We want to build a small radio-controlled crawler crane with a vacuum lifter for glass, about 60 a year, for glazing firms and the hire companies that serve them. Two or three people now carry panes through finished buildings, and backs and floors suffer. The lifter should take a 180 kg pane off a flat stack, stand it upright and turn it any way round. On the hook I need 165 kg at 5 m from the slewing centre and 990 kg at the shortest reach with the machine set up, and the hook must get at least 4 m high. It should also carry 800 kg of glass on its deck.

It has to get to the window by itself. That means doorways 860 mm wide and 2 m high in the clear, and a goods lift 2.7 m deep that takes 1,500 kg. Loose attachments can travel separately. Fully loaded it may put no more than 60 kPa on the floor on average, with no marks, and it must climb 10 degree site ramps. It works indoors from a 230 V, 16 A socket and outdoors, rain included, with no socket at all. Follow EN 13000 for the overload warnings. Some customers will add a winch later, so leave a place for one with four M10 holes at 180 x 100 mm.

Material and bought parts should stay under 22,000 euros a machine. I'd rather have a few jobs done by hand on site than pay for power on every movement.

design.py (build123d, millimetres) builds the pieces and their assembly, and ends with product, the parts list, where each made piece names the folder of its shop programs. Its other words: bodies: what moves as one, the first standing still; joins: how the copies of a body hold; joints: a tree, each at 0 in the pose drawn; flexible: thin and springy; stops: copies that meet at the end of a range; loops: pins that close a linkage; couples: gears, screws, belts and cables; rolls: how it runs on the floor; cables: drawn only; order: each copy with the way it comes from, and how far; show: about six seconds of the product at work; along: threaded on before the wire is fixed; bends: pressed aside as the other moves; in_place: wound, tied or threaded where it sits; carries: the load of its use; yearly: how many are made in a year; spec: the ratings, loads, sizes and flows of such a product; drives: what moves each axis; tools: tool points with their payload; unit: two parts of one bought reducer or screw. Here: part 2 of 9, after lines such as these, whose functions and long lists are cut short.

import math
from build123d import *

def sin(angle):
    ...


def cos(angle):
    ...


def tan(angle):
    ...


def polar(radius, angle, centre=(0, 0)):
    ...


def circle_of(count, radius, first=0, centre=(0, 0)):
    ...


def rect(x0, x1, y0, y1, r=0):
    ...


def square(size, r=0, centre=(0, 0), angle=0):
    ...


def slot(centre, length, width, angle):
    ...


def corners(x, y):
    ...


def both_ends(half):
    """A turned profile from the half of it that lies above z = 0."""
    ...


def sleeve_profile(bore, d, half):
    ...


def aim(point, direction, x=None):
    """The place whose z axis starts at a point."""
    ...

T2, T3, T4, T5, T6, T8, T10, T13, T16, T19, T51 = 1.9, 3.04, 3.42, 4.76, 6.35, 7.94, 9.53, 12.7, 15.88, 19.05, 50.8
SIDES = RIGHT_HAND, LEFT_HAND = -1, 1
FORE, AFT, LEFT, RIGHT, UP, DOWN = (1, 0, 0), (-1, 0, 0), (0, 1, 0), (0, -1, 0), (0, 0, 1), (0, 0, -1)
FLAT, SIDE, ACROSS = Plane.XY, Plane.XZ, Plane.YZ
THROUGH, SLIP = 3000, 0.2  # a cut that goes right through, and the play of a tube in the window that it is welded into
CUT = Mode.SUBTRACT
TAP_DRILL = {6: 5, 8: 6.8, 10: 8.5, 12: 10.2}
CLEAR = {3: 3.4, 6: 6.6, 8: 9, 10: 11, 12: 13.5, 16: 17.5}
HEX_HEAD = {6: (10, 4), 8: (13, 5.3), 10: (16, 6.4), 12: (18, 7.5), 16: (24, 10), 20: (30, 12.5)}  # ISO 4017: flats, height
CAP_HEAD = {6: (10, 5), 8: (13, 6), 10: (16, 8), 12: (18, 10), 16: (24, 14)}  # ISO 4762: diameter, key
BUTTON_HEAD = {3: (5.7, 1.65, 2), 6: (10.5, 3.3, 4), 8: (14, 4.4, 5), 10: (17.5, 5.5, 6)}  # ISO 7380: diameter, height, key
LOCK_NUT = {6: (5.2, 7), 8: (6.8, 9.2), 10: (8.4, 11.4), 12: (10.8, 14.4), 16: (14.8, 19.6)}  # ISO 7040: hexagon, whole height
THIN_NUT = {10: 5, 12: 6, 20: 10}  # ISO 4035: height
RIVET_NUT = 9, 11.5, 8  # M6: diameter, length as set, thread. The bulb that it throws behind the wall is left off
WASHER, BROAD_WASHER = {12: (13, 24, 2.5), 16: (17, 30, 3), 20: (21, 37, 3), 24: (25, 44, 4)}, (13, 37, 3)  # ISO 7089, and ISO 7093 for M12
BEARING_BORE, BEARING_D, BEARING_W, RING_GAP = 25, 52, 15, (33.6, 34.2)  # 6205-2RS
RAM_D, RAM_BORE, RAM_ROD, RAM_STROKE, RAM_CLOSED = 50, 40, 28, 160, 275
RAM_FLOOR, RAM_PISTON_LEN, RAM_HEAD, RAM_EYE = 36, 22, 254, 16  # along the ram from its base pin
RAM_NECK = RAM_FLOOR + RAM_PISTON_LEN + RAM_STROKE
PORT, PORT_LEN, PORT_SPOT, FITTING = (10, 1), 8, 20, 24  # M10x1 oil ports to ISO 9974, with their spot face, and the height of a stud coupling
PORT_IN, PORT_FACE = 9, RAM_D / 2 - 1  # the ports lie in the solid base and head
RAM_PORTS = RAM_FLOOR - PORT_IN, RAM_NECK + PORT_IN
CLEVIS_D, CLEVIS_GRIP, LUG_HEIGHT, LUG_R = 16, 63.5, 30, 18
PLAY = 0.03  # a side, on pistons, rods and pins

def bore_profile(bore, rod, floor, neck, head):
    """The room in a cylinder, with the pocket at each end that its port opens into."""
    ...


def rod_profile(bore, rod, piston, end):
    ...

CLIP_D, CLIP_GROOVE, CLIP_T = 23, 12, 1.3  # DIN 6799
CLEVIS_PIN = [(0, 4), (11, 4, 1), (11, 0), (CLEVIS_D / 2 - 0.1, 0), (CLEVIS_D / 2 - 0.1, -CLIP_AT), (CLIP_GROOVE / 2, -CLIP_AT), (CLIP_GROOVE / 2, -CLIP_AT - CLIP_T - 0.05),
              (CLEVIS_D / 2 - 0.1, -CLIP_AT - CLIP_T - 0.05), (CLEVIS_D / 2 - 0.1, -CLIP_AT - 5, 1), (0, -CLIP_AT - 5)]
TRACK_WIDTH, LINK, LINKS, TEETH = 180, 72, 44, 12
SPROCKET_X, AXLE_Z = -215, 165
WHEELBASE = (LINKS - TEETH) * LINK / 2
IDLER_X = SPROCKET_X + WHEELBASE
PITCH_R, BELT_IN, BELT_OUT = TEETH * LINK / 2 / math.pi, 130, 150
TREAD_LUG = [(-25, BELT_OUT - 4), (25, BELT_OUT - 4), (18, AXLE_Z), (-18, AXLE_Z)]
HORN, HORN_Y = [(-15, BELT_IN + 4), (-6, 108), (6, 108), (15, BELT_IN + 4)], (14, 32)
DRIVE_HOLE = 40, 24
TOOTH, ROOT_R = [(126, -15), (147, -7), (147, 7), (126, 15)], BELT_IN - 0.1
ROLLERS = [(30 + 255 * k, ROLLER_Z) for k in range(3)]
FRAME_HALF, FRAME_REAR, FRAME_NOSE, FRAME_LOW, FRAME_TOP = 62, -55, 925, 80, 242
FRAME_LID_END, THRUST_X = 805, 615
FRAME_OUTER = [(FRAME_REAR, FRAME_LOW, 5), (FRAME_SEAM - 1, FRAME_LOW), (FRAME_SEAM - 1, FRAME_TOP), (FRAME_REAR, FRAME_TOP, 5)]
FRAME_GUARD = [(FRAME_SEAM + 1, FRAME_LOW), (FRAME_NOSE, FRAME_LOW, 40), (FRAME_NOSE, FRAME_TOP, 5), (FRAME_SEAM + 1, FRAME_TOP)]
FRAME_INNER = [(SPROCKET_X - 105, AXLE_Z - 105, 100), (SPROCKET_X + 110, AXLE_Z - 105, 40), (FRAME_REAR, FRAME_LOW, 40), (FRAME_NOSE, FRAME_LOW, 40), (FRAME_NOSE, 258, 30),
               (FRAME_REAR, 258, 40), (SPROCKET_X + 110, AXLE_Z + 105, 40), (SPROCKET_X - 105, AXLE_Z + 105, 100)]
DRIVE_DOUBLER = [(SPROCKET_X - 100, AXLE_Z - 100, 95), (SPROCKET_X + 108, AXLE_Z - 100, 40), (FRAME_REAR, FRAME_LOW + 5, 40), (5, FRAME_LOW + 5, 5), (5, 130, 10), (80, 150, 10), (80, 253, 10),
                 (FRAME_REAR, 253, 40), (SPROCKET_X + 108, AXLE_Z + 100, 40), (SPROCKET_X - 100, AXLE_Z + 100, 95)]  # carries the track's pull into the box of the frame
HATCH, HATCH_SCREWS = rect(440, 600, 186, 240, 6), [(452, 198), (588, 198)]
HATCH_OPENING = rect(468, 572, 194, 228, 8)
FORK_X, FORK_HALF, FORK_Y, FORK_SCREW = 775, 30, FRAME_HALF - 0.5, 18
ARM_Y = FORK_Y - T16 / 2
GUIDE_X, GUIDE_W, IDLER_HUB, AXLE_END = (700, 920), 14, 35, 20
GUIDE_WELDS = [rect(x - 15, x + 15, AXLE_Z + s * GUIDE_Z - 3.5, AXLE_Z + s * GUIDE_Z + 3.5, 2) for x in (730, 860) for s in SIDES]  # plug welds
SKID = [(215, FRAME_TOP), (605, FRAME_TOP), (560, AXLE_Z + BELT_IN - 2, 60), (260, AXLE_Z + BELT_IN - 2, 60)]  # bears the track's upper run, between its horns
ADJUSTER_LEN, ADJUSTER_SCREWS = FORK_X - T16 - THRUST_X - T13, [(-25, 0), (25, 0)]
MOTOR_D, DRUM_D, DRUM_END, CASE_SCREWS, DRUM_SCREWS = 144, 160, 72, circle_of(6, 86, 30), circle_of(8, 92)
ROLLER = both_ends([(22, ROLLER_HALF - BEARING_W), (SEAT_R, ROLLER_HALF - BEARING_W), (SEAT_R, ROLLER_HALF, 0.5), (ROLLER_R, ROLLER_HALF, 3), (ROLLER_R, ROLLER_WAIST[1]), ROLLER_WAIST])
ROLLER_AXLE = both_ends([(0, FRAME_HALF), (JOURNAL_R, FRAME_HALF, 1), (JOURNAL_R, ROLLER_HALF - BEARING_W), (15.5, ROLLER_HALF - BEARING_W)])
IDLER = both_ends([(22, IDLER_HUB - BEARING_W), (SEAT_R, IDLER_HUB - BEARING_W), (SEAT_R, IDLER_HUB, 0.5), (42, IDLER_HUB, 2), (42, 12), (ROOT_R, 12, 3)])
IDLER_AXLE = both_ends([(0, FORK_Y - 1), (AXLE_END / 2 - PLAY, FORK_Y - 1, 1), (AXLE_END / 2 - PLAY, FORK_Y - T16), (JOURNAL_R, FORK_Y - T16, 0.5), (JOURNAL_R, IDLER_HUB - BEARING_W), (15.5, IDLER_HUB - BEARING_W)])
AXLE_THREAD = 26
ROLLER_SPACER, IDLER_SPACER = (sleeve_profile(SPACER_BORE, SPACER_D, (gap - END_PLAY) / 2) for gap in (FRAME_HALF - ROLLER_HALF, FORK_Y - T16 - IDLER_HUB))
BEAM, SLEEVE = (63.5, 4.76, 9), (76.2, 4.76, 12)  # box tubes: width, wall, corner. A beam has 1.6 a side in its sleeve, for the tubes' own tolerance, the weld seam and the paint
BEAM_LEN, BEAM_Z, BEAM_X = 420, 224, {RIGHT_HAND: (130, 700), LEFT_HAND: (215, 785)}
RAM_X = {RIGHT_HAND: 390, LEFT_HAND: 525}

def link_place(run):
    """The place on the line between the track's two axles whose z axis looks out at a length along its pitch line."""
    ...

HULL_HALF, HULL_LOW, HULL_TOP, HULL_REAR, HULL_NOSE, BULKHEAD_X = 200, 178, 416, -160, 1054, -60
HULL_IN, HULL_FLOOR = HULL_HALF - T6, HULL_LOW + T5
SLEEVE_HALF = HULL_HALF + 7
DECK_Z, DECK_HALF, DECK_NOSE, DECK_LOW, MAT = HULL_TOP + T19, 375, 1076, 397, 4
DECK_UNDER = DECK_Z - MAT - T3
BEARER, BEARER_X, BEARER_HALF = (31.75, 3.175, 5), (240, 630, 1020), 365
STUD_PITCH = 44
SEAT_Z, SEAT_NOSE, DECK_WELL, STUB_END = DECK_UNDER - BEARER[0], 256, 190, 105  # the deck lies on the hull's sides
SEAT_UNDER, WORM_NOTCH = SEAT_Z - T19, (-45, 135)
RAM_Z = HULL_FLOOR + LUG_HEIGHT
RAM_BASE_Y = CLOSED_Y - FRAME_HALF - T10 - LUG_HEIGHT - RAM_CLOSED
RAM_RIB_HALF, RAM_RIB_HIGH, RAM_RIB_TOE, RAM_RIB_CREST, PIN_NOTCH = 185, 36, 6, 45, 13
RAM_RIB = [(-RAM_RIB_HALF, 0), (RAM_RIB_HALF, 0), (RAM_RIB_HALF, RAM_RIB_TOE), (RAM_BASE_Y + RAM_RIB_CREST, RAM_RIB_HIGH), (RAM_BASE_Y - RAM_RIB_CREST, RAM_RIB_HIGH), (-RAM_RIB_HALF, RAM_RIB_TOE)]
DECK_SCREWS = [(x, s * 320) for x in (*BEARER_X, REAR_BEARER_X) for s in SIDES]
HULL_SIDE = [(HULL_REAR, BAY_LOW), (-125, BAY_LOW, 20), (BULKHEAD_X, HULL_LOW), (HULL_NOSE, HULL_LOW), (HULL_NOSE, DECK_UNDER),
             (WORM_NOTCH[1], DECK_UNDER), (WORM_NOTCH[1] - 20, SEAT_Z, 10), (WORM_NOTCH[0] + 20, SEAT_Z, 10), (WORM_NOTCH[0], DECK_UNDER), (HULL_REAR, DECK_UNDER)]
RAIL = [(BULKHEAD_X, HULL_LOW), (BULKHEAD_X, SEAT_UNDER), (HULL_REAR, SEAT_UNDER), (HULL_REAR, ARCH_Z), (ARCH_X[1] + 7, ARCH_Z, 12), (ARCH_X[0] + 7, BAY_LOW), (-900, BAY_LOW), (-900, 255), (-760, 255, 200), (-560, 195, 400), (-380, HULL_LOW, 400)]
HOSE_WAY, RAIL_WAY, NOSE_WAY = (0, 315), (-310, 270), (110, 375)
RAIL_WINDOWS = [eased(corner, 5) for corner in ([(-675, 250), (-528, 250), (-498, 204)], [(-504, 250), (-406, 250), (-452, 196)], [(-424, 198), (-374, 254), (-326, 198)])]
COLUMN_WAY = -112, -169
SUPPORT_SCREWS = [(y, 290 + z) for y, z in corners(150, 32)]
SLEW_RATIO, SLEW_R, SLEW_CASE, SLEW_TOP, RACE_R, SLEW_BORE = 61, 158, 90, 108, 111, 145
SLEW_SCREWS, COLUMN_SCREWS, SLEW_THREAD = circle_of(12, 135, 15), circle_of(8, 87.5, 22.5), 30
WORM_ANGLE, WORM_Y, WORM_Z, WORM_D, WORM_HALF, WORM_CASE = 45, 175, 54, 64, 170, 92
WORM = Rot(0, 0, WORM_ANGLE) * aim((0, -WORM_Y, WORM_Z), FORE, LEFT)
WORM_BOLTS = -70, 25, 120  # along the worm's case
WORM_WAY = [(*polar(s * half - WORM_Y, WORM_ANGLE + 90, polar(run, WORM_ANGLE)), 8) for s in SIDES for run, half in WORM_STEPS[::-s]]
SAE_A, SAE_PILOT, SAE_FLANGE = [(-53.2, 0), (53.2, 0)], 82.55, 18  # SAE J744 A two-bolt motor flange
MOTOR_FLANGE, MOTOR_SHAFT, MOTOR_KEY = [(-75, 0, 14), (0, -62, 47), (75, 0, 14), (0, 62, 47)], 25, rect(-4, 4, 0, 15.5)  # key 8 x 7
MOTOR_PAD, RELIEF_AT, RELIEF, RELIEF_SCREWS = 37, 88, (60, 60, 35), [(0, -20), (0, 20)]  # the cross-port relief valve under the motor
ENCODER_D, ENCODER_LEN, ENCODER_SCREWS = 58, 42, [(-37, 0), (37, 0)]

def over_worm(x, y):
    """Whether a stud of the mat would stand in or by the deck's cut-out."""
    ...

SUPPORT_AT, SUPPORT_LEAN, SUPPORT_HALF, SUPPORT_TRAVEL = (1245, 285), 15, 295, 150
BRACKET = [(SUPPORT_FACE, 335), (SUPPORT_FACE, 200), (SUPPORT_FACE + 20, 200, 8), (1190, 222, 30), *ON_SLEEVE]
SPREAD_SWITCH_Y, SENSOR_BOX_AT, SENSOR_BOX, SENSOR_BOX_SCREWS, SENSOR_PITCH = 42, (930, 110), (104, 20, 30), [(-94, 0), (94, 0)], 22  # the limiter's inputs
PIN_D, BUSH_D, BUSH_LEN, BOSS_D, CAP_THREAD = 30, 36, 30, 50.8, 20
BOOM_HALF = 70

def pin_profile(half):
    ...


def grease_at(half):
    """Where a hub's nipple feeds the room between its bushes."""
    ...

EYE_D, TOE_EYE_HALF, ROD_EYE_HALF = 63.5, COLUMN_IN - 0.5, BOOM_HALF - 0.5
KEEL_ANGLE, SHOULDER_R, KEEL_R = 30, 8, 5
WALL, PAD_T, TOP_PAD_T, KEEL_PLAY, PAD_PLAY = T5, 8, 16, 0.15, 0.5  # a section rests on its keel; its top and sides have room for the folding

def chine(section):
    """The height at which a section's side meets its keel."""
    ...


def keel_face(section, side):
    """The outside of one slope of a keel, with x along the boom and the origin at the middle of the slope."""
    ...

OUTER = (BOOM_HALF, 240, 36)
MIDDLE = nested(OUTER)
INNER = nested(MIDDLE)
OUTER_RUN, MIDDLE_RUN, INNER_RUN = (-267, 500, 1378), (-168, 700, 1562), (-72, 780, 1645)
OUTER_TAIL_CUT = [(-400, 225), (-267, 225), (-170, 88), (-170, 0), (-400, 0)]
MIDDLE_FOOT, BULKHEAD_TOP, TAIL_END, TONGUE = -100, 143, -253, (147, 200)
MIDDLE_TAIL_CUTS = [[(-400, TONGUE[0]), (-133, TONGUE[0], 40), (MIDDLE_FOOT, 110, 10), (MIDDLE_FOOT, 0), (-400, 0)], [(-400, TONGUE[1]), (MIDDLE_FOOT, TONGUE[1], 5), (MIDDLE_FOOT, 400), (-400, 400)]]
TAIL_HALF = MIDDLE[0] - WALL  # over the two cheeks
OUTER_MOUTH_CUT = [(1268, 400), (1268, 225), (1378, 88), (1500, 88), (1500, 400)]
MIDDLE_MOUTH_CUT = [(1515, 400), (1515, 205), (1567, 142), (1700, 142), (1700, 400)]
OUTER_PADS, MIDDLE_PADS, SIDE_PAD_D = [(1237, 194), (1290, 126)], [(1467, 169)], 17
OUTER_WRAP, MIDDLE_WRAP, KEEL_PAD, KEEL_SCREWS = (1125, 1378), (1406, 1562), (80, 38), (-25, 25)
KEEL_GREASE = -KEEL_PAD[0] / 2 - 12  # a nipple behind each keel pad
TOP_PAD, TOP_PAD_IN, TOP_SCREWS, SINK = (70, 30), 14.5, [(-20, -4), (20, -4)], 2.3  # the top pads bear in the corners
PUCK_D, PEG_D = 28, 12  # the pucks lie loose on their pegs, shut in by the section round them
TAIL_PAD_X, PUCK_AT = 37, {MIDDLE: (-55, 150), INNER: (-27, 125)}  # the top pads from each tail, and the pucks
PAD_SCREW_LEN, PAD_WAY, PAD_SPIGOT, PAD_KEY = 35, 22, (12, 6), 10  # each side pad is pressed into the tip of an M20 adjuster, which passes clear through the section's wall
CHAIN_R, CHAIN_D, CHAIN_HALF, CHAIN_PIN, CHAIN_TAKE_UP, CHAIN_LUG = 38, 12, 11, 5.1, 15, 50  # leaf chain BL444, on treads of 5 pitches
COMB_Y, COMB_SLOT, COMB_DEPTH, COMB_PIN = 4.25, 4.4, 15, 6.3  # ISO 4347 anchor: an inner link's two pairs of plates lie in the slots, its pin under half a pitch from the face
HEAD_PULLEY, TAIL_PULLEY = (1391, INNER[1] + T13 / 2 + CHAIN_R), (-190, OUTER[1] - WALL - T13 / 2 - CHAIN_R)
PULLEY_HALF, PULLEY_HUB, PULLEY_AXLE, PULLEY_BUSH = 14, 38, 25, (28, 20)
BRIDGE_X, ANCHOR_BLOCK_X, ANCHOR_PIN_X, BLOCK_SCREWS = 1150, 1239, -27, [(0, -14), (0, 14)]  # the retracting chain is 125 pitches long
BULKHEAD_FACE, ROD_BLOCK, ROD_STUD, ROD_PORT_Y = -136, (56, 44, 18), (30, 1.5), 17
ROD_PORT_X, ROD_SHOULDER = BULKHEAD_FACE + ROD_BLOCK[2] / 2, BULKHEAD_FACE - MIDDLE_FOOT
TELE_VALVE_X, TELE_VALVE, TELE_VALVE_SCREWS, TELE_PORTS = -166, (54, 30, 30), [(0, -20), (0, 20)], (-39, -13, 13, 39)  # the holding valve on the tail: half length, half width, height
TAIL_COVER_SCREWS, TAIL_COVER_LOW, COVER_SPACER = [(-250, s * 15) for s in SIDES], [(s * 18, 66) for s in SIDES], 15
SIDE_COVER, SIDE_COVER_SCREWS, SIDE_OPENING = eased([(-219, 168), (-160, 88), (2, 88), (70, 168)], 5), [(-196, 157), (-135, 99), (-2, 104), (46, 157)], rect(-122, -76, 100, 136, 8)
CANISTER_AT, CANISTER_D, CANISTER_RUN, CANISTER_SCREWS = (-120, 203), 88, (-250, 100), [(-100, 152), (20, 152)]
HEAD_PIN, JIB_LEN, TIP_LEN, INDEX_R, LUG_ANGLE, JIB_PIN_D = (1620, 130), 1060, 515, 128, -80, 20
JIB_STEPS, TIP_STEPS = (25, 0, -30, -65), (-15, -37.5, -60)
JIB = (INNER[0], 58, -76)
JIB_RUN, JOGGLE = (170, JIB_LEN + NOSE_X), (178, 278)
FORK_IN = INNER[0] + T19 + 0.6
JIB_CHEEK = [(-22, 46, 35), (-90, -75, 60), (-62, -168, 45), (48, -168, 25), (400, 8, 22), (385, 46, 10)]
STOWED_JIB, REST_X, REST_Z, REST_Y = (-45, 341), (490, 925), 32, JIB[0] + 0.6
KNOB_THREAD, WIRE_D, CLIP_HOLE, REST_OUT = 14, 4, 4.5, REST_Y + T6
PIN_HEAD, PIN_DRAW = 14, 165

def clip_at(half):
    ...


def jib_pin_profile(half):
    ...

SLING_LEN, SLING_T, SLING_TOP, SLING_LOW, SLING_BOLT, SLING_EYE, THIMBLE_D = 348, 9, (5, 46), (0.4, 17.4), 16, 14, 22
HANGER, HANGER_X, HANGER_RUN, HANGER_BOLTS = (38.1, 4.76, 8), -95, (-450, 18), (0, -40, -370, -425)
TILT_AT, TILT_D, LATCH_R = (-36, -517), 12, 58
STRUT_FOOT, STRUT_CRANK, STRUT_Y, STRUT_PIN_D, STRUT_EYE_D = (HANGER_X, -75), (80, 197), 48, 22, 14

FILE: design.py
STRUT_D, STRUT_BORE, STRUT_ROD, STRUT_EYE, STRUT_FLOOR, STRUT_PISTON, STRUT_STROKE, STRUT_HEAD = 40, 36, 14, (26, 14), 110, 12, 100, 270
STRUT_GEAR, HAND_CRANK = 246, 80  # the gear's place along the case, and the crank's radius
STRUT_HEAD_AT = polar(*STRUT_CRANK, TILT_AT)
STRUT_LEN, STRUT_IN = (math.dist(STRUT_FOOT, polar(STRUT_CRANK[0], STRUT_CRANK[1] - tilt, TILT_AT)) for tilt in (0, 90))
STRUT_CLIP = STRUT_Y + STRUT_EYE[1] / 2 + 0.3
HANGER_FORK = [(-116, -354, 8), (-116, -420), (-122, -450), (-122, -566, 22), (-62, -566, 20), (-12, -541, 15), (-18, -495, 15), (-74, -420, 60), (-74, -354, 8)]
HANDLE_D, HANDLE_RUN, HANDLE_OUT, HANDLE_R = 9.525, (-360, -443), 42, 22
HUB_Z, HUB_FLANGE, CASE_BACK, CASE_FRONT, CASE_FLATS = -560, (22, 34.5), 35, 135, 580
TILT_LUG = [(HUB_FLANGE[0], -496), (18, -461, 16), (-24, -461, 16), (-48, -492, 25), (-111, -498, 20), (-111, -592, 74), (HUB_FLANGE[0], -592)]
LUG_OUT = HANGER[0] / 2 - 0.3
CRANK_IN, TILT_CRANK = 27, [(HUB_FLANGE[0], -510), (-15, -488, 30), (-58, -488, 30), (-130, -524, 14), (-130, -558, 14), (HUB_FLANGE[0], -590)]
HUB_D, HUB_HALF, TURN_INDEX_R, SPINDLE_D, SPINDLE_BLEND, HUB_BUSH_D, HUB_BUSH_LEN = 66, 35, 54, 45, 3, 52, 25
HUB_END = CASE_BACK + T3 + 2 * HUB_HALF
SPINDLE = [(0, HUB_FLANGE[0]), (68, HUB_FLANGE[0], 1), (68, HUB_FLANGE[1], 0.5), (SPINDLE_D / 2 - PLAY, HUB_FLANGE[1]), (SPINDLE_D / 2 - PLAY, HUB_END + 0.2, 1), (0, HUB_END + 0.2)]
HUB = both_ends([(SPINDLE_D / 2 + 1.5, HUB_HALF - HUB_BUSH_LEN), (HUB_BUSH_D / 2, HUB_HALF - HUB_BUSH_LEN), (HUB_BUSH_D / 2, HUB_HALF, 0.5), (HUB_D / 2, HUB_HALF, 1)])
HUB_BUSH = [(r, z, 0.5) for r, z in ((SPINDLE_D / 2 + 0.05, 0), (HUB_BUSH_D / 2 + 0.04, 0), (HUB_BUSH_D / 2 + 0.04, HUB_BUSH_LEN), (SPINDLE_D / 2 + 0.05, HUB_BUSH_LEN))]
SPINDLE_CAP = [(CLEAR[10] / 2, 0), (28, 0), (28, 5, 1.5), (CLEAR[10] / 2, 5)]
ARM, ARM_RUN, ARM_ANGLES, PAD_R, ARM_SCREW_R = (50.8, 3.175, 6), (45, 450), (45, 135, 225, 315), 382, 215
ARM_BACK = CASE_FRONT - ARM[0]
ARM_SPACER = sleeve_profile(CLEAR[12], 20, ARM[0] / 2 - ARM[1] - 0.05)
SLING_SLEEVE = sleeve_profile(SLING_BOLT + 0.5, THIMBLE_D, HANGER[0] / 2)
OCTAGON = circle_of(8, CASE_FLATS / 2 / cos(22.5), 22.5)
PAD_D, PAD_FACE = 300, 44
CARRIER_HALF, CARRIER_DEPTH, CARRIER_KNOB = 42, 40, (PAD_R - 20, CASE_FRONT - ARM[0] / 2)
TAB_R, COVER_TABS = CASE_FLATS / 2 - T3 - 11, [(a, y) for a in (0, 90, 180, 270) for y in (-85, 85)]
ARM_SCREWS, TAB_SCREWS = [polar(ARM_SCREW_R, a) for a in ARM_ANGLES], [polar(y, a + 90, polar(TAB_R, a)) for a, y in COVER_TABS]
GUARD_D, GUARD_WALL, GUARD_FLATS, GUARD_BEND, GUARD_X = 19.05, 1.5, 700, 57, 5
GUARD_SIDE = GUARD_FLATS * tan(22.5)
UNIT_SCREWS = [(-40, 0), (40, 0)]
UNITS = {"pump": (0, 190, 0), "battery": (0, -190, 0), "left reservoir": (200, 0, 90), "right reservoir": (-200, 0, 90), "left valve": (120, -10, 90), "right valve": (-120, -10, 90)}  # place and angle
SOUNDER_AT, CHARGER_AT = (0, 105), (0, -258)
VACUUM_VALVE = 55, 18, 44  # half length, half width, height
TRAP_X, TRAP_Z, TRAP_R, TRAP_H, TRAP_BOWL = 98, 80, 18, 48, 34  # each bowl hangs out of the bottom rim, where it is seen and drained
GAUGES, BUTTONS_AT, COUPLER_AT = [(-125, 70), (125, 70)], (0, -110), (70, 62)
COUPLER_HAND = dict(zip(ARM_ANGLES, 2 * SIDES))  # the side of each arm on which its coupler stands, so that all four are in the side rims


def unit_screws(name):
    x, y, angle = UNITS[name]
    return [polar(r, angle, (x, y)) for r, _ in UNIT_SCREWS]


def coupler_place(angle):
    return Rot(0, 0, angle) * aim((CASE_FLATS / 2, COUPLER_HAND[angle] * COUPLER_AT[0], COUPLER_AT[1]), FORE)


def strut_pin_profile(start):
    """A pin that is welded in from `start` on, measured from the lifter's middle."""
    r, shoulder, groove = STRUT_EYE_D / 2 - 0.05, STRUT_Y - STRUT_EYE[1] / 2 - 0.2, STRUT_CLIP + CLIP_T + 0.05
    return [(0, start), (STRUT_PIN_D / 2 - 0.1, start, 1), (STRUT_PIN_D / 2 - 0.1, shoulder, 0.5), (r, shoulder), (r, STRUT_CLIP), (CLIP_GROOVE / 2, STRUT_CLIP), (CLIP_GROOVE / 2, groove),
            (r, groove), (r, STRUT_CLIP + 5, 1), (0, STRUT_CLIP + 5)]


def chamfered(points):
    """Corners (r, z) or (r, z, chamfer) as a plain polygon."""
    out = []
    for a, b, c in zip(points[-1:] + points[:-1], points, points[1:] + points[:1]):
        for near in (a, c) if len(b) > 2 else ():
            share = b[2] / math.dist(near[:2], b[:2])
            out.append((b[0] + (near[0] - b[0]) * share, b[1] + (near[1] - b[1]) * share))
        out += [b] if len(b) == 2 else []
    return out


def rounded(points):
    """The face inside corners (x, y) or (x, y, radius)."""
    turns, edges = [], []
    for a, b, c in zip(points[-1:] + points[:-1], points, points[1:] + points[:1]):
        corner, r = Vector(*b[:2]), b[2] if len(b) > 2 else 0
        u, v = ((Vector(*near[:2]) - corner).normalized() for near in (a, c))
        half = u.get_angle(v) / 2
        turns.append((corner + u * r / tan(half), corner + (u + v).normalized() * (r / sin(half) - r), corner + v * r / tan(half)) if r else (corner,))
    for turn, after in zip(turns, turns[1:] + turns[:1]):
        edges += [Edge.make_three_point_arc(*turn)] if len(turn) == 3 else []
        edges.append(Edge.make_line(turn[-1], after[0]))
    return Face(Wire(edges))


def band(line, t, r):
    """The section of a folded sheet that lies left of a line. Its bends have the inner radius r, or the one that a corner gives."""
    ways = [(Vector(*b[:2]) - Vector(*a[:2])).normalized() for a, b in zip(line, line[1:])]
    near, far = [], []
    for point, u, v in zip(line, ways[:1] + ways, ways + ways[-1:]):
        inner, turn = point[2] if len(point) > 2 else r, u.cross(v).Z
        across = Vector(*point[:2]) + Vector(-u.Y - v.Y, u.X + v.X) * t / (1 + u.dot(v))
        bent = abs(turn) > 1e-6
        near.append((*point[:2], bent * (inner + t * (turn > 0))))
        far.append((across.X, across.Y, bent * (inner + t * (turn < 0))))
    return near + far[::-1]


# Features, each added to the part that is being built
def sheet(outline, t, plane=FLAT):
    extrude(plane * rounded(outline), t / 2, both=True)


def prism(outline, start, end, plane=FLAT, mode=Mode.ADD):
    extrude(plane.offset(start) * rounded(outline), end - start, dir=plane.z_dir, mode=mode)


def windows(outlines, plane=FLAT, depth=THROUGH):
    extrude([plane * rounded(outline) for outline in outlines], depth / 2, both=True, mode=CUT)


def bosses(points, d, start, end, plane=FLAT, mode=Mode.ADD):
    with Locations(*[plane.location * Pos(x, y, (start + end) / 2) for x, y in points]):
        Cylinder(d / 2, abs(end - start), mode=mode)


def holes(points, d, plane=FLAT, start=-THROUGH / 2, end=THROUGH / 2):
    bosses(points, d, start, end, plane, CUT)


def turned(profile, place=Location(), mode=Mode.ADD):
    revolve(place * (SIDE * rounded(chamfered(profile))), Axis(place.position, Plane(place).z_dir), mode=mode)


def hexagon(flats, start, end, centre=(0, 0), plane=FLAT, mode=Mode.ADD):
    prism(circle_of(6, flats / 2 / cos(30), 0, centre), start, end, plane, mode)


def box_tube(size, start, end, plane=FLAT):
    width, wall, r = size
    prism(square(width, r), start, end, plane)
    prism(square(width - 2 * wall, r - wall), start, end, plane, CUT)


def blind_thread(place, d, depth, pitch=None):
    """A tapped hole that goes down the z axis of a place, with the rest of its core hole."""
    drill = d - pitch if pitch else TAP_DRILL[d]
    core, run = drill / 2, depth + 3 * (d - drill)
    turned([(0, 0), (d / 2, 0), (d / 2, -depth), (core, -depth), (core, -run), (0, -run - core / tan(59))], place, CUT)


def shank(d, length):
    turned([(0, 0), (d / 2, 0), (d / 2, -length, d / 20), (0, -length)])


def hex_bolt(d, length):
    with BuildPart() as part:
        hexagon(HEX_HEAD[d][0], 0, HEX_HEAD[d][1])
        shank(d, length)
    return part.part


def cap_screw(d, length):
    head, key = CAP_HEAD[d]
    with BuildPart() as part:
        turned([(0, 0), (head / 2, 0), (head / 2, d, d / 10), (0, d)])
        hexagon(key, d / 2, d, mode=CUT)
        shank(d, length)
    return part.part


def button_screw(d, length):
    head, height, key = BUTTON_HEAD[d]
    with BuildPart() as part:
        turned([(0, 0), (head / 2, 0), (head / 2, height / 4), (head * 0.42, height * 0.65), (key * 0.62, height), (0, height)])
        hexagon(key, height / 3, height, mode=CUT)
        shank(d, length)
    return part.part


def flat_screw(d, length):
    with BuildPart() as part:
        turned([(0, 0), (1.12 * d, 0), (0, -1.12 * d)])
        shank(d, length)
        hexagon(d * 2 / 3, -d * 0.4, 0, mode=CUT)
    return part.part


def lock_nut(d):
    with BuildPart() as part:
        hexagon(HEX_HEAD[d][0], 0, LOCK_NUT[d][0])
        bosses([(0, 0)], HEX_HEAD[d][0] * 0.9, 0, LOCK_NUT[d][1])
        holes([(0, 0)], d)
    return part.part


def thin_nut(d):
    with BuildPart() as part:
        hexagon(HEX_HEAD[d][0], 0, THIN_NUT[d])
        holes([(0, 0)], d)
    return part.part


def ring(bore, d, height):
    with BuildPart() as part:
        turned([(bore / 2, 0), (d / 2, 0), (d / 2, height), (bore / 2, height)])
    return part.part


def washer(d):
    return ring(*WASHER[d])


def retaining_washer(groove, d, t):
    with BuildPart() as part:
        turned([(groove / 2, 0), (d / 2, 0), (d / 2, t), (groove / 2, t)])
        windows([rect(0, d, -0.43 * groove, 0.43 * groove)])
    return part.part


def lug(hole):
    with BuildPart() as part:
        sheet([(-LUG_R, -LUG_HEIGHT), (LUG_R, -LUG_HEIGHT), (LUG_R, LUG_R, LUG_R - 1), (-LUG_R, LUG_R, LUG_R - 1)], T16, ACROSS)
        holes([(0, 0)], hole, ACROSS)
    return part.part


def main_pin(half):
    with BuildPart() as part:
        turned(pin_profile(half))
        blind_thread(Pos(0, 0, half), 10, CAP_THREAD)
    return part.part


def cylinder_eye(z, half):
    bosses([(0, z)], EYE_D, -half, half, SIDE)
    holes([(0, z)], PIN_D + 0.1, SIDE)
    holes([(grease_at(half), z)], 6, ACROSS, 0, EYE_D)


def top_pad_place(side):
    return Pos(INNER_RUN[0] + TAIL_PAD_X, side * (INNER[0] - TOP_PAD_IN), INNER[1]) * Rot(0, 0, 90 - 90 * side)


def tail_pad_place(side):
    return Pos(TAIL_END + TAIL_PAD_X, side * (TAIL_HALF - T19 / 2), MIDDLE[1])


def wear_pad(screws):
    with BuildPart() as part:
        prism(rect(-TOP_PAD[0] / 2, TOP_PAD[0] / 2, -TOP_PAD[1] / 2, TOP_PAD[1] / 2, 4), 0, TOP_PAD_T)
        with Locations(*[(*p, TOP_PAD_T) for p in screws]):
            CounterSinkHole(CLEAR[6] / 2, 1.12 * 6 + SINK, counter_sink_angle=90)
    return part.part


def half_section(section, start, end, side, wall=WALL):
    half, top, keel = section
    line = [(wall * sin(KEEL_ANGLE), keel + wall * sin(KEEL_ANGLE) * tan(KEEL_ANGLE)), (half, chine(section), KEEL_R), (half, top, SHOULDER_R), (0, top)]
    prism([(side * y, z, r) for y, z, r in band(line, wall, 0)], start, end, ACROSS)


def mouth(section, end, pads, side):
    """The holes for the wear pads at the mouth of a section."""
    holes(pads, PAD_WAY, SIDE)
    holes([(end - KEEL_PAD[0] / 2 - 5 + x, 0) for x in (*KEEL_SCREWS, KEEL_GREASE)], CLEAR[6], keel_face(section, side), -5, 5)


def sliding_tail(section, side):
    """The holes for the pucks at the tail of a sliding section."""
    holes([PUCK_AT[section]], PEG_D, SIDE)
    holes([(PUCK_AT[section][0], 0)], PEG_D, keel_face(section, side), -5, 5)


def outer_tail(side):
    with BuildPart() as part:
        half_section(OUTER, *OUTER_RUN[:2], side)
        windows([OUTER_TAIL_CUT], SIDE)
        holes([(ROD_PORT_X + 3, side * (BOOM_HALF / 2 - ROD_PORT_Y - 1) / cos(KEEL_ANGLE))], 24, keel_face(OUTER, side), -5, 5)  # for a long coupling
        holes(TAIL_COVER_SCREWS + [(TELE_VALVE_X + x, y) for x, y in TELE_VALVE_SCREWS], 6, FLAT, OUTER[1] - 5, OUTER[1])
        holes(CANISTER_SCREWS + SIDE_COVER_SCREWS, 6, SIDE)
        windows([SIDE_OPENING], SIDE)  # shows the telescope's gland and flange screws
    return part.part


def outer_half(side):
    with BuildPart() as part:
        half_section(OUTER, *OUTER_RUN[1:], side)
        windows([OUTER_MOUTH_CUT], SIDE)
        mouth(OUTER, OUTER_RUN[2], OUTER_PADS, side)
        holes([(ANCHOR_BLOCK_X + x, y) for x, y in BLOCK_SCREWS], CLEAR[8], FLAT, OUTER[1] - 5, OUTER[1])
    return part.part


def middle_tail(side):
    with BuildPart() as part:
        half_section(MIDDLE, *MIDDLE_RUN[:2], side)
        windows(MIDDLE_TAIL_CUTS, SIDE)
        sliding_tail(MIDDLE, side)
    return part.part


def middle_half(side):
    with BuildPart() as part:
        half_section(MIDDLE, *MIDDLE_RUN[1:], side)
        windows([MIDDLE_MOUTH_CUT], SIDE)
        prism(rect(HEAD_PULLEY[0] - 42, HEAD_PULLEY[0] + 42, -PULLEY_HALF - 2, PULLEY_HALF + 2, 3), MIDDLE[1] - 5, MIDDLE[1], mode=CUT)
        mouth(MIDDLE, MIDDLE_RUN[2], MIDDLE_PADS, side)
    return part.part


def inner_tail(side):
    with BuildPart() as part:
        half_section(INNER, *INNER_RUN[:2], side)
        holes(TOP_SCREWS, 6, Plane(top_pad_place(side)), -5, 0)
        sliding_tail(INNER, side)
    return part.part


def inner_half(side):
    with BuildPart() as part:
        half_section(INNER, *INNER_RUN[1:], side)
        holes([HEAD_PIN], JIB_PIN_D + 1, SIDE)
    return part.part


def jib_half(side):
    with BuildPart() as part:
        half_section(JIB, *JIB_RUN, side, T4)
        holes([(JIB_LEN, 0)], JIB_PIN_D + 0.5, SIDE)
        holes([(x, REST_Z) for x in REST_X], JIB_PIN_D, SIDE)
    return part.part


def jib_cheek(side):
    with BuildPart() as form:
        plan = band([(-120, FORK_IN), (JOGGLE[0], FORK_IN), (JOGGLE[1], JIB[0]), (420, JIB[0])], T6, 8)
        prism([(x, side * y, r) for x, y, r in plan], -200, 100)
        prism(JIB_CHEEK, -100, 100, SIDE, Mode.INTERSECT)
    with BuildPart() as part:  # thickened from its inner face, so that the edges of the joggle are square to the plate
        add(Solid.thicken(Shell([face for face in form.faces() if side * face.normal_at().Y < -0.9]), -T6))
        holes([(0, 0)] + [polar(INDEX_R, LUG_ANGLE - a) for a in JIB_STEPS], JIB_PIN_D, SIDE)
    return part.part


def keel_wrap(section, run):
    half, keel = section[0] - 4, section[2] - 0.1
    with BuildPart() as part:
        prism(band([(half, keel + half * tan(KEEL_ANGLE)), (0, keel), (-half, keel + half * tan(KEEL_ANGLE))], T6, 5.2), *run, ACROSS)
        for s in SIDES:
            holes([(run[1] - KEEL_PAD[0] / 2 - 5 + x, 0) for x in KEEL_SCREWS], CLEAR[6], keel_face(section, s), -2, 10)
            holes([(run[1] - KEEL_PAD[0] / 2 - 5 + KEEL_GREASE, 0)], 6, keel_face(section, s), -2, 10)
    return part.part


def keel_rib(half, low, ties=()):
    """A plate across the outer section, under its keel."""
    top = OUTER[2] + half * tan(KEEL_ANGLE)
    with BuildPart() as part:
        sheet([(-half, low), (half, low), (half, top), (0, OUTER[2]), (-half, top)], T6, ACROSS)
        if ties:
            holes(ties, 12, ACROSS)
    return part.part


def knob_pin(half):
    with BuildPart() as part:
        turned(jib_pin_profile(half))
        blind_thread(Pos(0, 0, PIN_HEAD), 8, KNOB_THREAD)
        holes([(0, -clip_at(half))], CLIP_HOLE, ACROSS)
    return part.part


def plunger_case(d, length, pin, stroke, flats):
    with BuildPart() as part:
        hexagon(flats, 0, 8)
        bosses([(0, 0)], d, -length, 16 + stroke)
        holes([(0, 0)], pin + 0.1)
        holes([(0, 0)], pin + 4, FLAT, 2, 8 + stroke)
    return part.part


def plunger_bolt(length, pin, stroke, knob):
    r, tip, neck = pin / 2, -length - stroke, 16.5 + stroke
    with BuildPart() as part:
        turned([(0, tip), (r, tip, 0.8), (r, 2), (r + 1.9, 2), (r + 1.9, 8), (r, 8), (r, neck), (r + 5, neck), (r + 5, neck + 5.5), (knob / 2, neck + 9.5), (knob / 2, neck + 19.5, 4), (0, neck + 19.5)])
    return part.part


def comb(face, inward):
    """The slots and the pin hole for the end of a leaf chain, in a block that ends at x = face."""
    for s in SIDES:
        windows([rect(face - COMB_DEPTH + COMB_SLOT / 2, face + COMB_DEPTH - COMB_SLOT / 2, s * COMB_Y - COMB_SLOT / 2, s * COMB_Y + COMB_SLOT / 2)])
        holes([(face + inward * (COMB_DEPTH - COMB_SLOT / 2), s * COMB_Y)], COMB_SLOT)
    holes([(face + inward * COMB_PIN, 0)], CHAIN_PIN, SIDE)


def rim_quarter():
    """A quarter of the lifter's rim, from the middle of one arm to the middle of the next."""
    prism(band([polar(CASE_FLATS / 2, 45), OCTAGON[1], OCTAGON[2], polar(CASE_FLATS / 2, 135)], T3, T3), CASE_BACK + T3, CASE_FRONT)
    for a in ARM_ANGLES[:2]:
        prism(square(ARM[0] + SLIP, 0, polar(CASE_FLATS / 2, a), a), ARM_BACK, CASE_FRONT, mode=CUT)


def make_ram_barrel():
    with BuildPart() as part:
        turned([(0, -RAM_EYE), (RAM_ROD / 2, -RAM_EYE, 2), (RAM_ROD / 2, LUG_R + 0.5), (RAM_D / 2, LUG_R + 0.5), (RAM_D / 2, RAM_HEAD, 1), (0, RAM_HEAD)])
        turned(bore_profile(RAM_BORE, RAM_ROD, RAM_FLOOR, RAM_NECK, RAM_HEAD), mode=CUT)
        holes([(0, 0)], CLEVIS_D, ACROSS)
        for d, depth in ((PORT_SPOT, PORT_FACE), (PORT[0], PORT_FACE - PORT_LEN - 1.5), (4, 0)):
            holes([(0, z) for z in RAM_PORTS], d, SIDE, -RAM_D, -depth)
    return part.part


def make_ram_rod():
    with BuildPart() as part:
        turned(rod_profile(RAM_BORE, RAM_ROD, RAM_PISTON_LEN, RAM_CLOSED - RAM_FLOOR + RAM_EYE))
        holes([(0, RAM_CLOSED - RAM_FLOOR)], CLEVIS_D, ACROSS)
    return part.part


def make_ram_lug():
    return lug(CLEVIS_D)


def make_foot_lug():
    return lug(CLEVIS_D + 1.5)


def make_clevis_pin():
    with BuildPart() as part:
        turned(CLEVIS_PIN)
    return part.part


def make_e_clip():
    return retaining_washer(CLIP_GROOVE, CLIP_D, CLIP_T)


def make_port_fitting():
    with BuildPart() as part:
        turned([(0, -PORT_LEN), (PORT[0] / 2, -PORT_LEN), (PORT[0] / 2, 0), (6, 0), (6, FITTING), (0, FITTING)])
        hexagon(14, 0, 7)
        hexagon(14, 10, FITTING - 1)
        holes([(0, 0)], 4)
    return part.part


def make_track():
    with BuildPart() as part:
        with BuildSketch(SIDE):
            SlotCenterToCenter(WHEELBASE, 2 * BELT_OUT)
            SlotCenterToCenter(WHEELBASE, 2 * BELT_IN, mode=CUT)
        extrude(amount=TRACK_WIDTH / 2, both=True)
        lug = Solid.extrude(SIDE * rounded(TREAD_LUG), (0, TRACK_WIDTH / 2 - HORN_Y[0], 0))
        horn = Solid.extrude(SIDE * rounded(HORN), (0, HORN_Y[1] - HORN_Y[0], 0))
        add([link_place((k + 0.5 + 0.15 * s) * LINK) * Rot(0, 0, 90 - 90 * s) * Pos(0, HORN_Y[0], 0) * lug for k in range(LINKS) for s in SIDES])
        add([link_place((k + 0.5) * LINK) * Rot(0, 0, 90 - 90 * s) * Pos(0, HORN_Y[0], 0) * horn for k in range(LINKS) for s in SIDES])
        with Locations(*[link_place(k * LINK) * Pos(0, 0, PITCH_R) for k in range(LINKS)]):
            Box(*DRIVE_HOLE, 40, mode=CUT)
        split(bisect_by=FLAT.offset(-AXLE_Z))
    return part.part


def make_frame_outer_plate():
    with BuildPart() as part:
        sheet(FRAME_OUTER, T6, SIDE)
        windows([HATCH_OPENING], SIDE)
        holes(ROLLERS, CLEAR[12], SIDE)
        holes(HATCH_SCREWS, 8, SIDE)
    return part.part


def make_idler_guard():
    with BuildPart() as part:
        sheet(FRAME_GUARD, T6, SIDE)
        windows(GUIDE_WELDS, SIDE)
    return part.part


def make_frame_inner_plate():
    with BuildPart() as part:
        sheet(FRAME_INNER, T10, SIDE)
        holes(ROLLERS, CLEAR[12], SIDE)
        holes([(SPROCKET_X, AXLE_Z)], MOTOR_D + 0.6, SIDE)
        holes([(SPROCKET_X + x, AXLE_Z + z) for x, z in CASE_SCREWS], CLEAR[10], SIDE)
    return part.part


def make_drive_doubler():
    with BuildPart() as part:
        sheet(DRIVE_DOUBLER, T10, SIDE)
        holes([(SPROCKET_X, AXLE_Z)], MOTOR_D + 2, SIDE)
        holes([(SPROCKET_X + x, AXLE_Z + z) for x, z in CASE_SCREWS], CLEAR[10], SIDE)
    return part.part


def make_frame_lid():
    with BuildPart() as part:
        sheet(rect(FRAME_REAR + 5, FRAME_LID_END, -FRAME_HALF, FRAME_HALF), T6)
    return part.part


def make_track_skid():
    with BuildPart() as part:
        sheet(SKID, T19, SIDE)
    return part.part


def make_frame_end():
    with BuildPart() as part:
        sheet(rect(-FRAME_HALF, FRAME_HALF, FRAME_LOW + 5, FRAME_TOP - T6), T6, ACROSS)
    return part.part


def make_thrust_plate():
    with BuildPart() as part:
        sheet(rect(-FRAME_HALF, FRAME_HALF, FRAME_LOW + 25 - AXLE_Z, FRAME_TOP - T6 - AXLE_Z), T13, ACROSS)
        holes([(0, 0)], 16, ACROSS)
        holes(ADJUSTER_SCREWS, CLEAR[8], ACROSS)
    return part.part


def make_fork_guide():
    with BuildPart() as part:
        sheet(rect(*GUIDE_X, -GUIDE_W / 2, GUIDE_W / 2), T10)
    return part.part


def make_track_beam():
    with BuildPart() as part:
        box_tube(BEAM, -BEAM_LEN / 2, BEAM_LEN / 2, SIDE)
    return part.part


def make_frame_hatch():
    with BuildPart() as part:
        sheet(HATCH, T3, SIDE)
        holes(HATCH_SCREWS, CLEAR[8], SIDE)
    return part.part


def make_roller():
    with BuildPart() as part:
        turned(ROLLER)
    return part.part


def make_roller_axle():
    with BuildPart() as part:
        turned(ROLLER_AXLE)
        for s in SIDES:
            blind_thread(aim((0, 0, s * FRAME_HALF), (0, 0, s)), 12, AXLE_THREAD)
    return part.part


def make_roller_spacer():
    with BuildPart() as part:
        turned(ROLLER_SPACER)
    return part.part


def make_idler():
    with BuildPart() as part:
        turned(IDLER)
    return part.part


def make_idler_axle():
    with BuildPart() as part:
        turned(IDLER_AXLE)
    return part.part


def make_idler_spacer():
    with BuildPart() as part:
        turned(IDLER_SPACER)
    return part.part


def make_bearing_inner_ring():
    return ring(BEARING_BORE, RING_GAP[0], BEARING_W)


def make_bearing_outer_ring():
    return ring(RING_GAP[1], BEARING_D, BEARING_W)


def make_fork_arm():
    with BuildPart() as part:
        sheet([(FORK_X - IDLER_X, -FORK_HALF), (FORK_HALF, -FORK_HALF, 20), (FORK_HALF, FORK_HALF, 20), (FORK_X - IDLER_X, FORK_HALF)], T16, SIDE)
        holes([(0, 0)], AXLE_END, SIDE)
        for s in SIDES:
            blind_thread(aim((FORK_X - IDLER_X, 0, s * FORK_SCREW), AFT), 8, 18)
    return part.part

def make_fork_yoke():
    with BuildPart() as part:
        sheet(rect(-FORK_Y, FORK_Y, -FORK_HALF, FORK_HALF, 2), T16, ACROSS)
        holes([(0, 0)], 20, ACROSS)
        holes(corners(ARM_Y, FORK_SCREW), CLEAR[8], ACROSS)
    return part.part


def make_track_adjuster():
    with BuildPart() as part:
        turned([(0, -26), (4, -26), (4, -18), (7, -18), (7, 0), (36, 0), (36, 14), (21, 14), (21, ADJUSTER_LEN - 8), (36, ADJUSTER_LEN - 8), (36, ADJUSTER_LEN), (10, ADJUSTER_LEN), (10, ADJUSTER_LEN + 14), (0, ADJUSTER_LEN + 14)])
        with Locations(*[(0, 0, 24 + 18 * k) for k in range(6)]):
            Torus(27, 7)
        holes(ADJUSTER_SCREWS, 8, FLAT, 0, 14)
    return part.part


def make_travel_drive_case():
    with BuildPart() as part:
        turned([(0, -130), (MOTOR_D / 2, -130, 8), (MOTOR_D / 2, -FRAME_HALF), (98, -FRAME_HALF), (98, -46), (45, -46), (45, 0), (55, 0), (55, 30), (0, 30)])
        holes(CASE_SCREWS, 10)
    return part.part


def make_travel_drive_drum():
    with BuildPart() as part:
        turned([(45.05, -45.5), (DRUM_D / 2, -45.5), (DRUM_D / 2, -26), (103, -26), (103, -T19 / 2), (DRUM_D / 2, -T19 / 2), (DRUM_D / 2, DRUM_END, 2), (62, DRUM_END), (62, DRUM_END + 7, 3), (0, DRUM_END + 7),
                (0, 30.1), (55.05, 30.1), (55.05, -0.1), (45.05, -0.1)])
        holes(DRUM_SCREWS, 10)
        bosses(circle_of(10, 71), 10, DRUM_END, DRUM_END + 6)
        bosses([polar(40, 180), polar(40, 300)], 24, DRUM_END, DRUM_END + 10)
    return part.part


def make_sprocket():
    with BuildPart() as part:
        with BuildSketch():
            Circle(ROOT_R)
            with PolarLocations(0, TEETH):
                Polygon(*TOOTH, align=None)
            Circle(DRUM_D / 2 + 0.3, mode=CUT)
        extrude(amount=T19 / 2, both=True)
        holes(DRUM_SCREWS, CLEAR[10])
    return part.part


def make_hull_side():
    with BuildPart() as part:
        sheet(HULL_SIDE, T6, SIDE)
        windows([square(SLEEVE[0] + SLIP, SLEEVE[2], (x, BEAM_Z)) for s in SIDES for x in BEAM_X[s]], SIDE)
        windows([rect(x - 48, x + 48, HULL_FLOOR + 2, RAM_Z + 58, 10) for x in RAM_X.values()], SIDE)
        windows([square(BEARER[0] + SLIP, 0, (x, DECK_UNDER - BEARER[0] / 2)) for x in BEARER_X], SIDE)
    return part.part


def make_hull_floor():
    with BuildPart() as part:
        sheet(rect(BULKHEAD_X, HULL_NOSE, -HULL_IN, HULL_IN), T5)
        holes([(40, 0), (940, 0)], 30)  # drains
        holes([(SENSOR_BOX_AT[0] + x, SENSOR_BOX_AT[1] + y) for x, y in SENSOR_BOX_SCREWS], 6)
    return part.part


def make_ram_rib():
    with BuildPart() as part:
        sheet(RAM_RIB, T8, ACROSS)
        windows([rect(RAM_BASE_Y - PIN_NOTCH, RAM_BASE_Y + PIN_NOTCH, LUG_HEIGHT - PIN_NOTCH, 2 * LUG_HEIGHT, PIN_NOTCH - 1)], ACROSS)
    return part.part


def make_hull_nose():
    with BuildPart() as part:
        sheet(rect(-HULL_HALF, HULL_HALF, HULL_LOW, HULL_TOP, 3), T16, ACROSS)
        holes(SUPPORT_SCREWS, 12, ACROSS)
        windows([slot(NOSE_WAY, 110, 36, 0)], ACROSS)
    return part.part


def make_hull_bulkhead():
    with BuildPart() as part:
        sheet(rect(-HULL_IN, HULL_IN, HULL_FLOOR, SEAT_UNDER), T8, ACROSS)
        windows([rect(-150, 150, HOSE_WAY[1] - 36, HOSE_WAY[1] + 36, 20)], ACROSS)
    return part.part


def make_track_sleeve():
    with BuildPart() as part:
        box_tube(SLEEVE, -SLEEVE_HALF, SLEEVE_HALF, SIDE)
        holes([(0, SPREAD_SWITCH_Y)], 12, FLAT, 0, SLEEVE[0])  # the beam's end passes here as the track comes right out
    return part.part


def make_tail_rail():
    with BuildPart() as part:
        sheet(RAIL, T8, SIDE)
        holes([RAIL_WAY], 70, SIDE)
        windows(RAIL_WINDOWS, SIDE)
    return part.part


def make_slew_seat():
    with BuildPart() as part:
        sheet(rect(HULL_REAR, SEAT_NOSE, -HULL_IN, HULL_IN), T19)
        holes([(0, 0)], SLEW_BORE)
        windows([rect(COLUMN_WAY[0] - 32, COLUMN_WAY[0] + 32, -HULL_HALF - 10, COLUMN_WAY[1] + 17, 10)])
        holes(SLEW_SCREWS, CLEAR[16])
    return part.part


def make_deck_bearer():
    with BuildPart() as part:
        box_tube(BEARER, -BEARER_HALF, BEARER_HALF, SIDE)
        holes([(0, y) for x, y in DECK_SCREWS[:2]], RIVET_NUT[0], FLAT, 0, BEARER[0])
    return part.part


def make_bearer_stub():
    with BuildPart() as part:
        box_tube(BEARER, STUB_END, BEARER_HALF, SIDE)
        holes([(0, DECK_SCREWS[0][1])], RIVET_NUT[0], FLAT, 0, BEARER[0])
    return part.part


def make_rear_bearer():
    with BuildPart() as part:
        box_tube(BEARER, HULL_HALF, BEARER_HALF, SIDE)
        holes([(0, DECK_SCREWS[0][1])], RIVET_NUT[0], FLAT, 0, BEARER[0])
    return part.part


def make_rivet_nut():
    with BuildPart() as part:
        d, length, threaded = RIVET_NUT
        turned([(3.3, 0), (d / 2, 0), (d / 2, -length, 0.5), (3, -length), (3, threaded - length), (3.3, threaded - length)])
    return part.part


def make_deck():
    with BuildPart() as part:
        top, corner = DECK_UNDER + T3, 2 * T3 + 2
        prism(band([(DECK_HALF, DECK_LOW), (DECK_HALF, top), (-DECK_HALF, top), (-DECK_HALF, DECK_LOW)], T3, T3), HULL_REAR, DECK_NOSE - corner, ACROSS)
        prism(band([(DECK_NOSE, DECK_LOW), (DECK_NOSE, top), (DECK_NOSE - 2 * corner, top)], T3, T3), corner - DECK_HALF, DECK_HALF - corner, SIDE)
        windows([rect(HULL_REAR - 20, DECK_WELL, -DECK_WELL, DECK_WELL, 6)])
        windows([WORM_WAY])
        holes(DECK_SCREWS, CLEAR[6])
    return part.part


def make_deck_mat():
    with BuildPart() as part:
        front, half = DECK_NOSE - 2 * T3, DECK_HALF - 2 * T3
        prism(rect(HULL_REAR, front, -half, half, 4), 0, MAT / 2)
        windows([rect(HULL_REAR - 20, DECK_WELL, -DECK_WELL, DECK_WELL, 6)])
        windows([WORM_WAY])
        holes(DECK_SCREWS, 16)
        spots = [(HULL_REAR + STUD_PITCH * (i + 0.6), STUD_PITCH * (j - 7.5), 45 + 90 * (i + j)) for i in range(28) for j in range(16)]
        beside = [(x, y, a) for x, y, a in spots if max(x, abs(y)) > DECK_WELL + 18 and not over_worm(x, y)]
        free = [(x, y, a) for x, y, a in beside if min(math.dist((x, y), p) for p in DECK_SCREWS) > 28]
        extrude([FLAT.offset(MAT / 2) * rounded([polar(r, a + 90 * k, (x, y)) for k, r in enumerate((19, 5, 19, 5))]) for x, y, a in free], MAT / 2, dir=UP)
    return part.part


def make_slew_housing():
    with BuildPart() as part:
        turned([(SLEW_BORE / 2, 0), (SLEW_R, 0, 2), (SLEW_R, SLEW_CASE, 4), (SLEW_BORE / 2, SLEW_CASE)])
        turned([(0, -WORM_HALF), (WORM_CASE / 2, -WORM_HALF, 2), (WORM_CASE / 2, WORM_HALF), (0, WORM_HALF)], WORM)
        prism(MOTOR_FLANGE, WORM_HALF - SAE_FLANGE, WORM_HALF, Plane(WORM))
        for z in WORM_BOLTS:
            hexagon(17, -WORM_CASE / 2 - 7, 6 - WORM_CASE / 2, (0, z), Plane(WORM * ACROSS.location))
        turned([(0, 15), (RACE_R + 4, 15), (RACE_R + 4, 24), (RACE_R, 24), (RACE_R, 40), (WORM_Y - WORM_D / 2 + 1, 40), (WORM_Y - WORM_D / 2 + 1, 68), (RACE_R, 68), (RACE_R, SLEW_CASE), (0, SLEW_CASE)], mode=CUT)
        turned([(0, -150), (20.05, -150), (20.05, -60.1), (WORM_D / 2 + 1.5, -60.1), (WORM_D / 2 + 1.5, 60.1), (20.05, 60.1), (20.05, WORM_HALF - 7), (SAE_PILOT / 2, WORM_HALF - 7), (SAE_PILOT / 2, WORM_HALF), (0, WORM_HALF)], WORM, CUT)
        holes(SLEW_SCREWS, 16, FLAT, 0, SLEW_THREAD)
        holes(SAE_A, 12, Plane(WORM), WORM_HALF - SAE_FLANGE, WORM_HALF)
        holes(ENCODER_SCREWS, 6, Plane(WORM), -WORM_HALF, 12 - WORM_HALF)
    return part.part


def make_slew_ring():
    with BuildPart() as part:
        race, wheel = RACE_R - 0.05, WORM_Y - WORM_D / 2 - 0.1
        turned([(SLEW_BORE / 2, 15.05), (race + 4, 15.05), (race + 4, 23.95), (race, 23.95), (race, 41), (wheel, 41), (wheel, 67), (race, 67), (race, SLEW_TOP, 1), (SLEW_BORE / 2, SLEW_TOP)])
        holes(COLUMN_SCREWS, 16, FLAT, SLEW_TOP - SLEW_THREAD, SLEW_TOP)
    return part.part


def make_slew_worm():
    with BuildPart() as part:
        turned([(0, -149), (20, -149), (20, -60), (WORM_D / 2, -60, 3), (WORM_D / 2, 60, 3), (20, 60), (20, WORM_HALF - 8), (0, WORM_HALF - 8)])
        holes([(0, 0)], MOTOR_SHAFT, FLAT, WORM_HALF - 56, WORM_HALF)
        prism(MOTOR_KEY, WORM_HALF - 56, WORM_HALF, mode=CUT)
    return part.part


def make_slew_motor():
    with BuildPart() as part:
        prism(MOTOR_FLANGE, 0, SAE_FLANGE)
        turned([(0, -6), (SAE_PILOT / 2 - PLAY, -6, 1), (SAE_PILOT / 2 - PLAY, SAE_FLANGE), (32, SAE_FLANGE), (32, 40), (36, 40), (36, 150), (34, 150), (34, 156), (36, 156), (36, 180, 4), (0, 180)])
        prism(rect(-24, 24, -MOTOR_PAD, MOTOR_PAD, 3), RELIEF_AT - 30, RELIEF_AT + 30)
        turned([(0, -6), (12.55, -6), (12.55, 19.9), (20.1, 19.9), (20.1, 100.1), (0, 100.1)], mode=CUT)
        holes(SAE_A, CLEAR[12])
        holes([(x, RELIEF_AT + z) for x, z in RELIEF_SCREWS], 8, SIDE, MOTOR_PAD - 13, MOTOR_PAD)
    return part.part


def make_slew_motor_shaft():
    with BuildPart() as part:
        turned([(0, -52), (MOTOR_SHAFT / 2, -52, 1), (MOTOR_SHAFT / 2, 20), (20, 20), (20, 100), (0, 100)])
        prism(MOTOR_KEY, -48, -16)
    return part.part


def make_slew_relief_valve():
    with BuildPart() as part:
        width, length, height = RELIEF
        prism(rect(-width / 2, width / 2, -length / 2, length / 2, 3), 0, height)
        hexagon(22, -width / 2 - 12, width / 2 + 12, (0, height / 2), ACROSS)
        holes(RELIEF_SCREWS, CLEAR[8])
    return part.part


def make_slew_encoder():
    with BuildPart() as part:
        turned([(0, 0), (WORM_CASE / 2 - 2, 0), (WORM_CASE / 2 - 2, 5, 1), (ENCODER_D / 2, 5), (ENCODER_D / 2, ENCODER_LEN, 3), (0, ENCODER_LEN)])  # its shaft, which turns with the worm, is left off
        holes(ENCODER_SCREWS, CLEAR[6])
    return part.part


def make_support_base():
    with BuildPart() as part:
        sheet([(-175, 235, 8), (-125, 235, 8), (-125, 195, 4), (-95, 195, 4), (-95, 235, 8), (95, 235, 8), (95, 195, 4), (125, 195, 4), (125, 235, 8), (175, 235, 8), (175, 350, 8), (-175, 350, 8)], T16, ACROSS)
        holes(SUPPORT_SCREWS, CLEAR[12], ACROSS)
    return part.part


def make_support_bracket():
    with BuildPart() as part:
        sheet(BRACKET, T10, SIDE)
        windows([square(SLEEVE[0] + SLIP, SLEEVE[2], SUPPORT_AT, SUPPORT_LEAN)], SIDE)
    return part.part
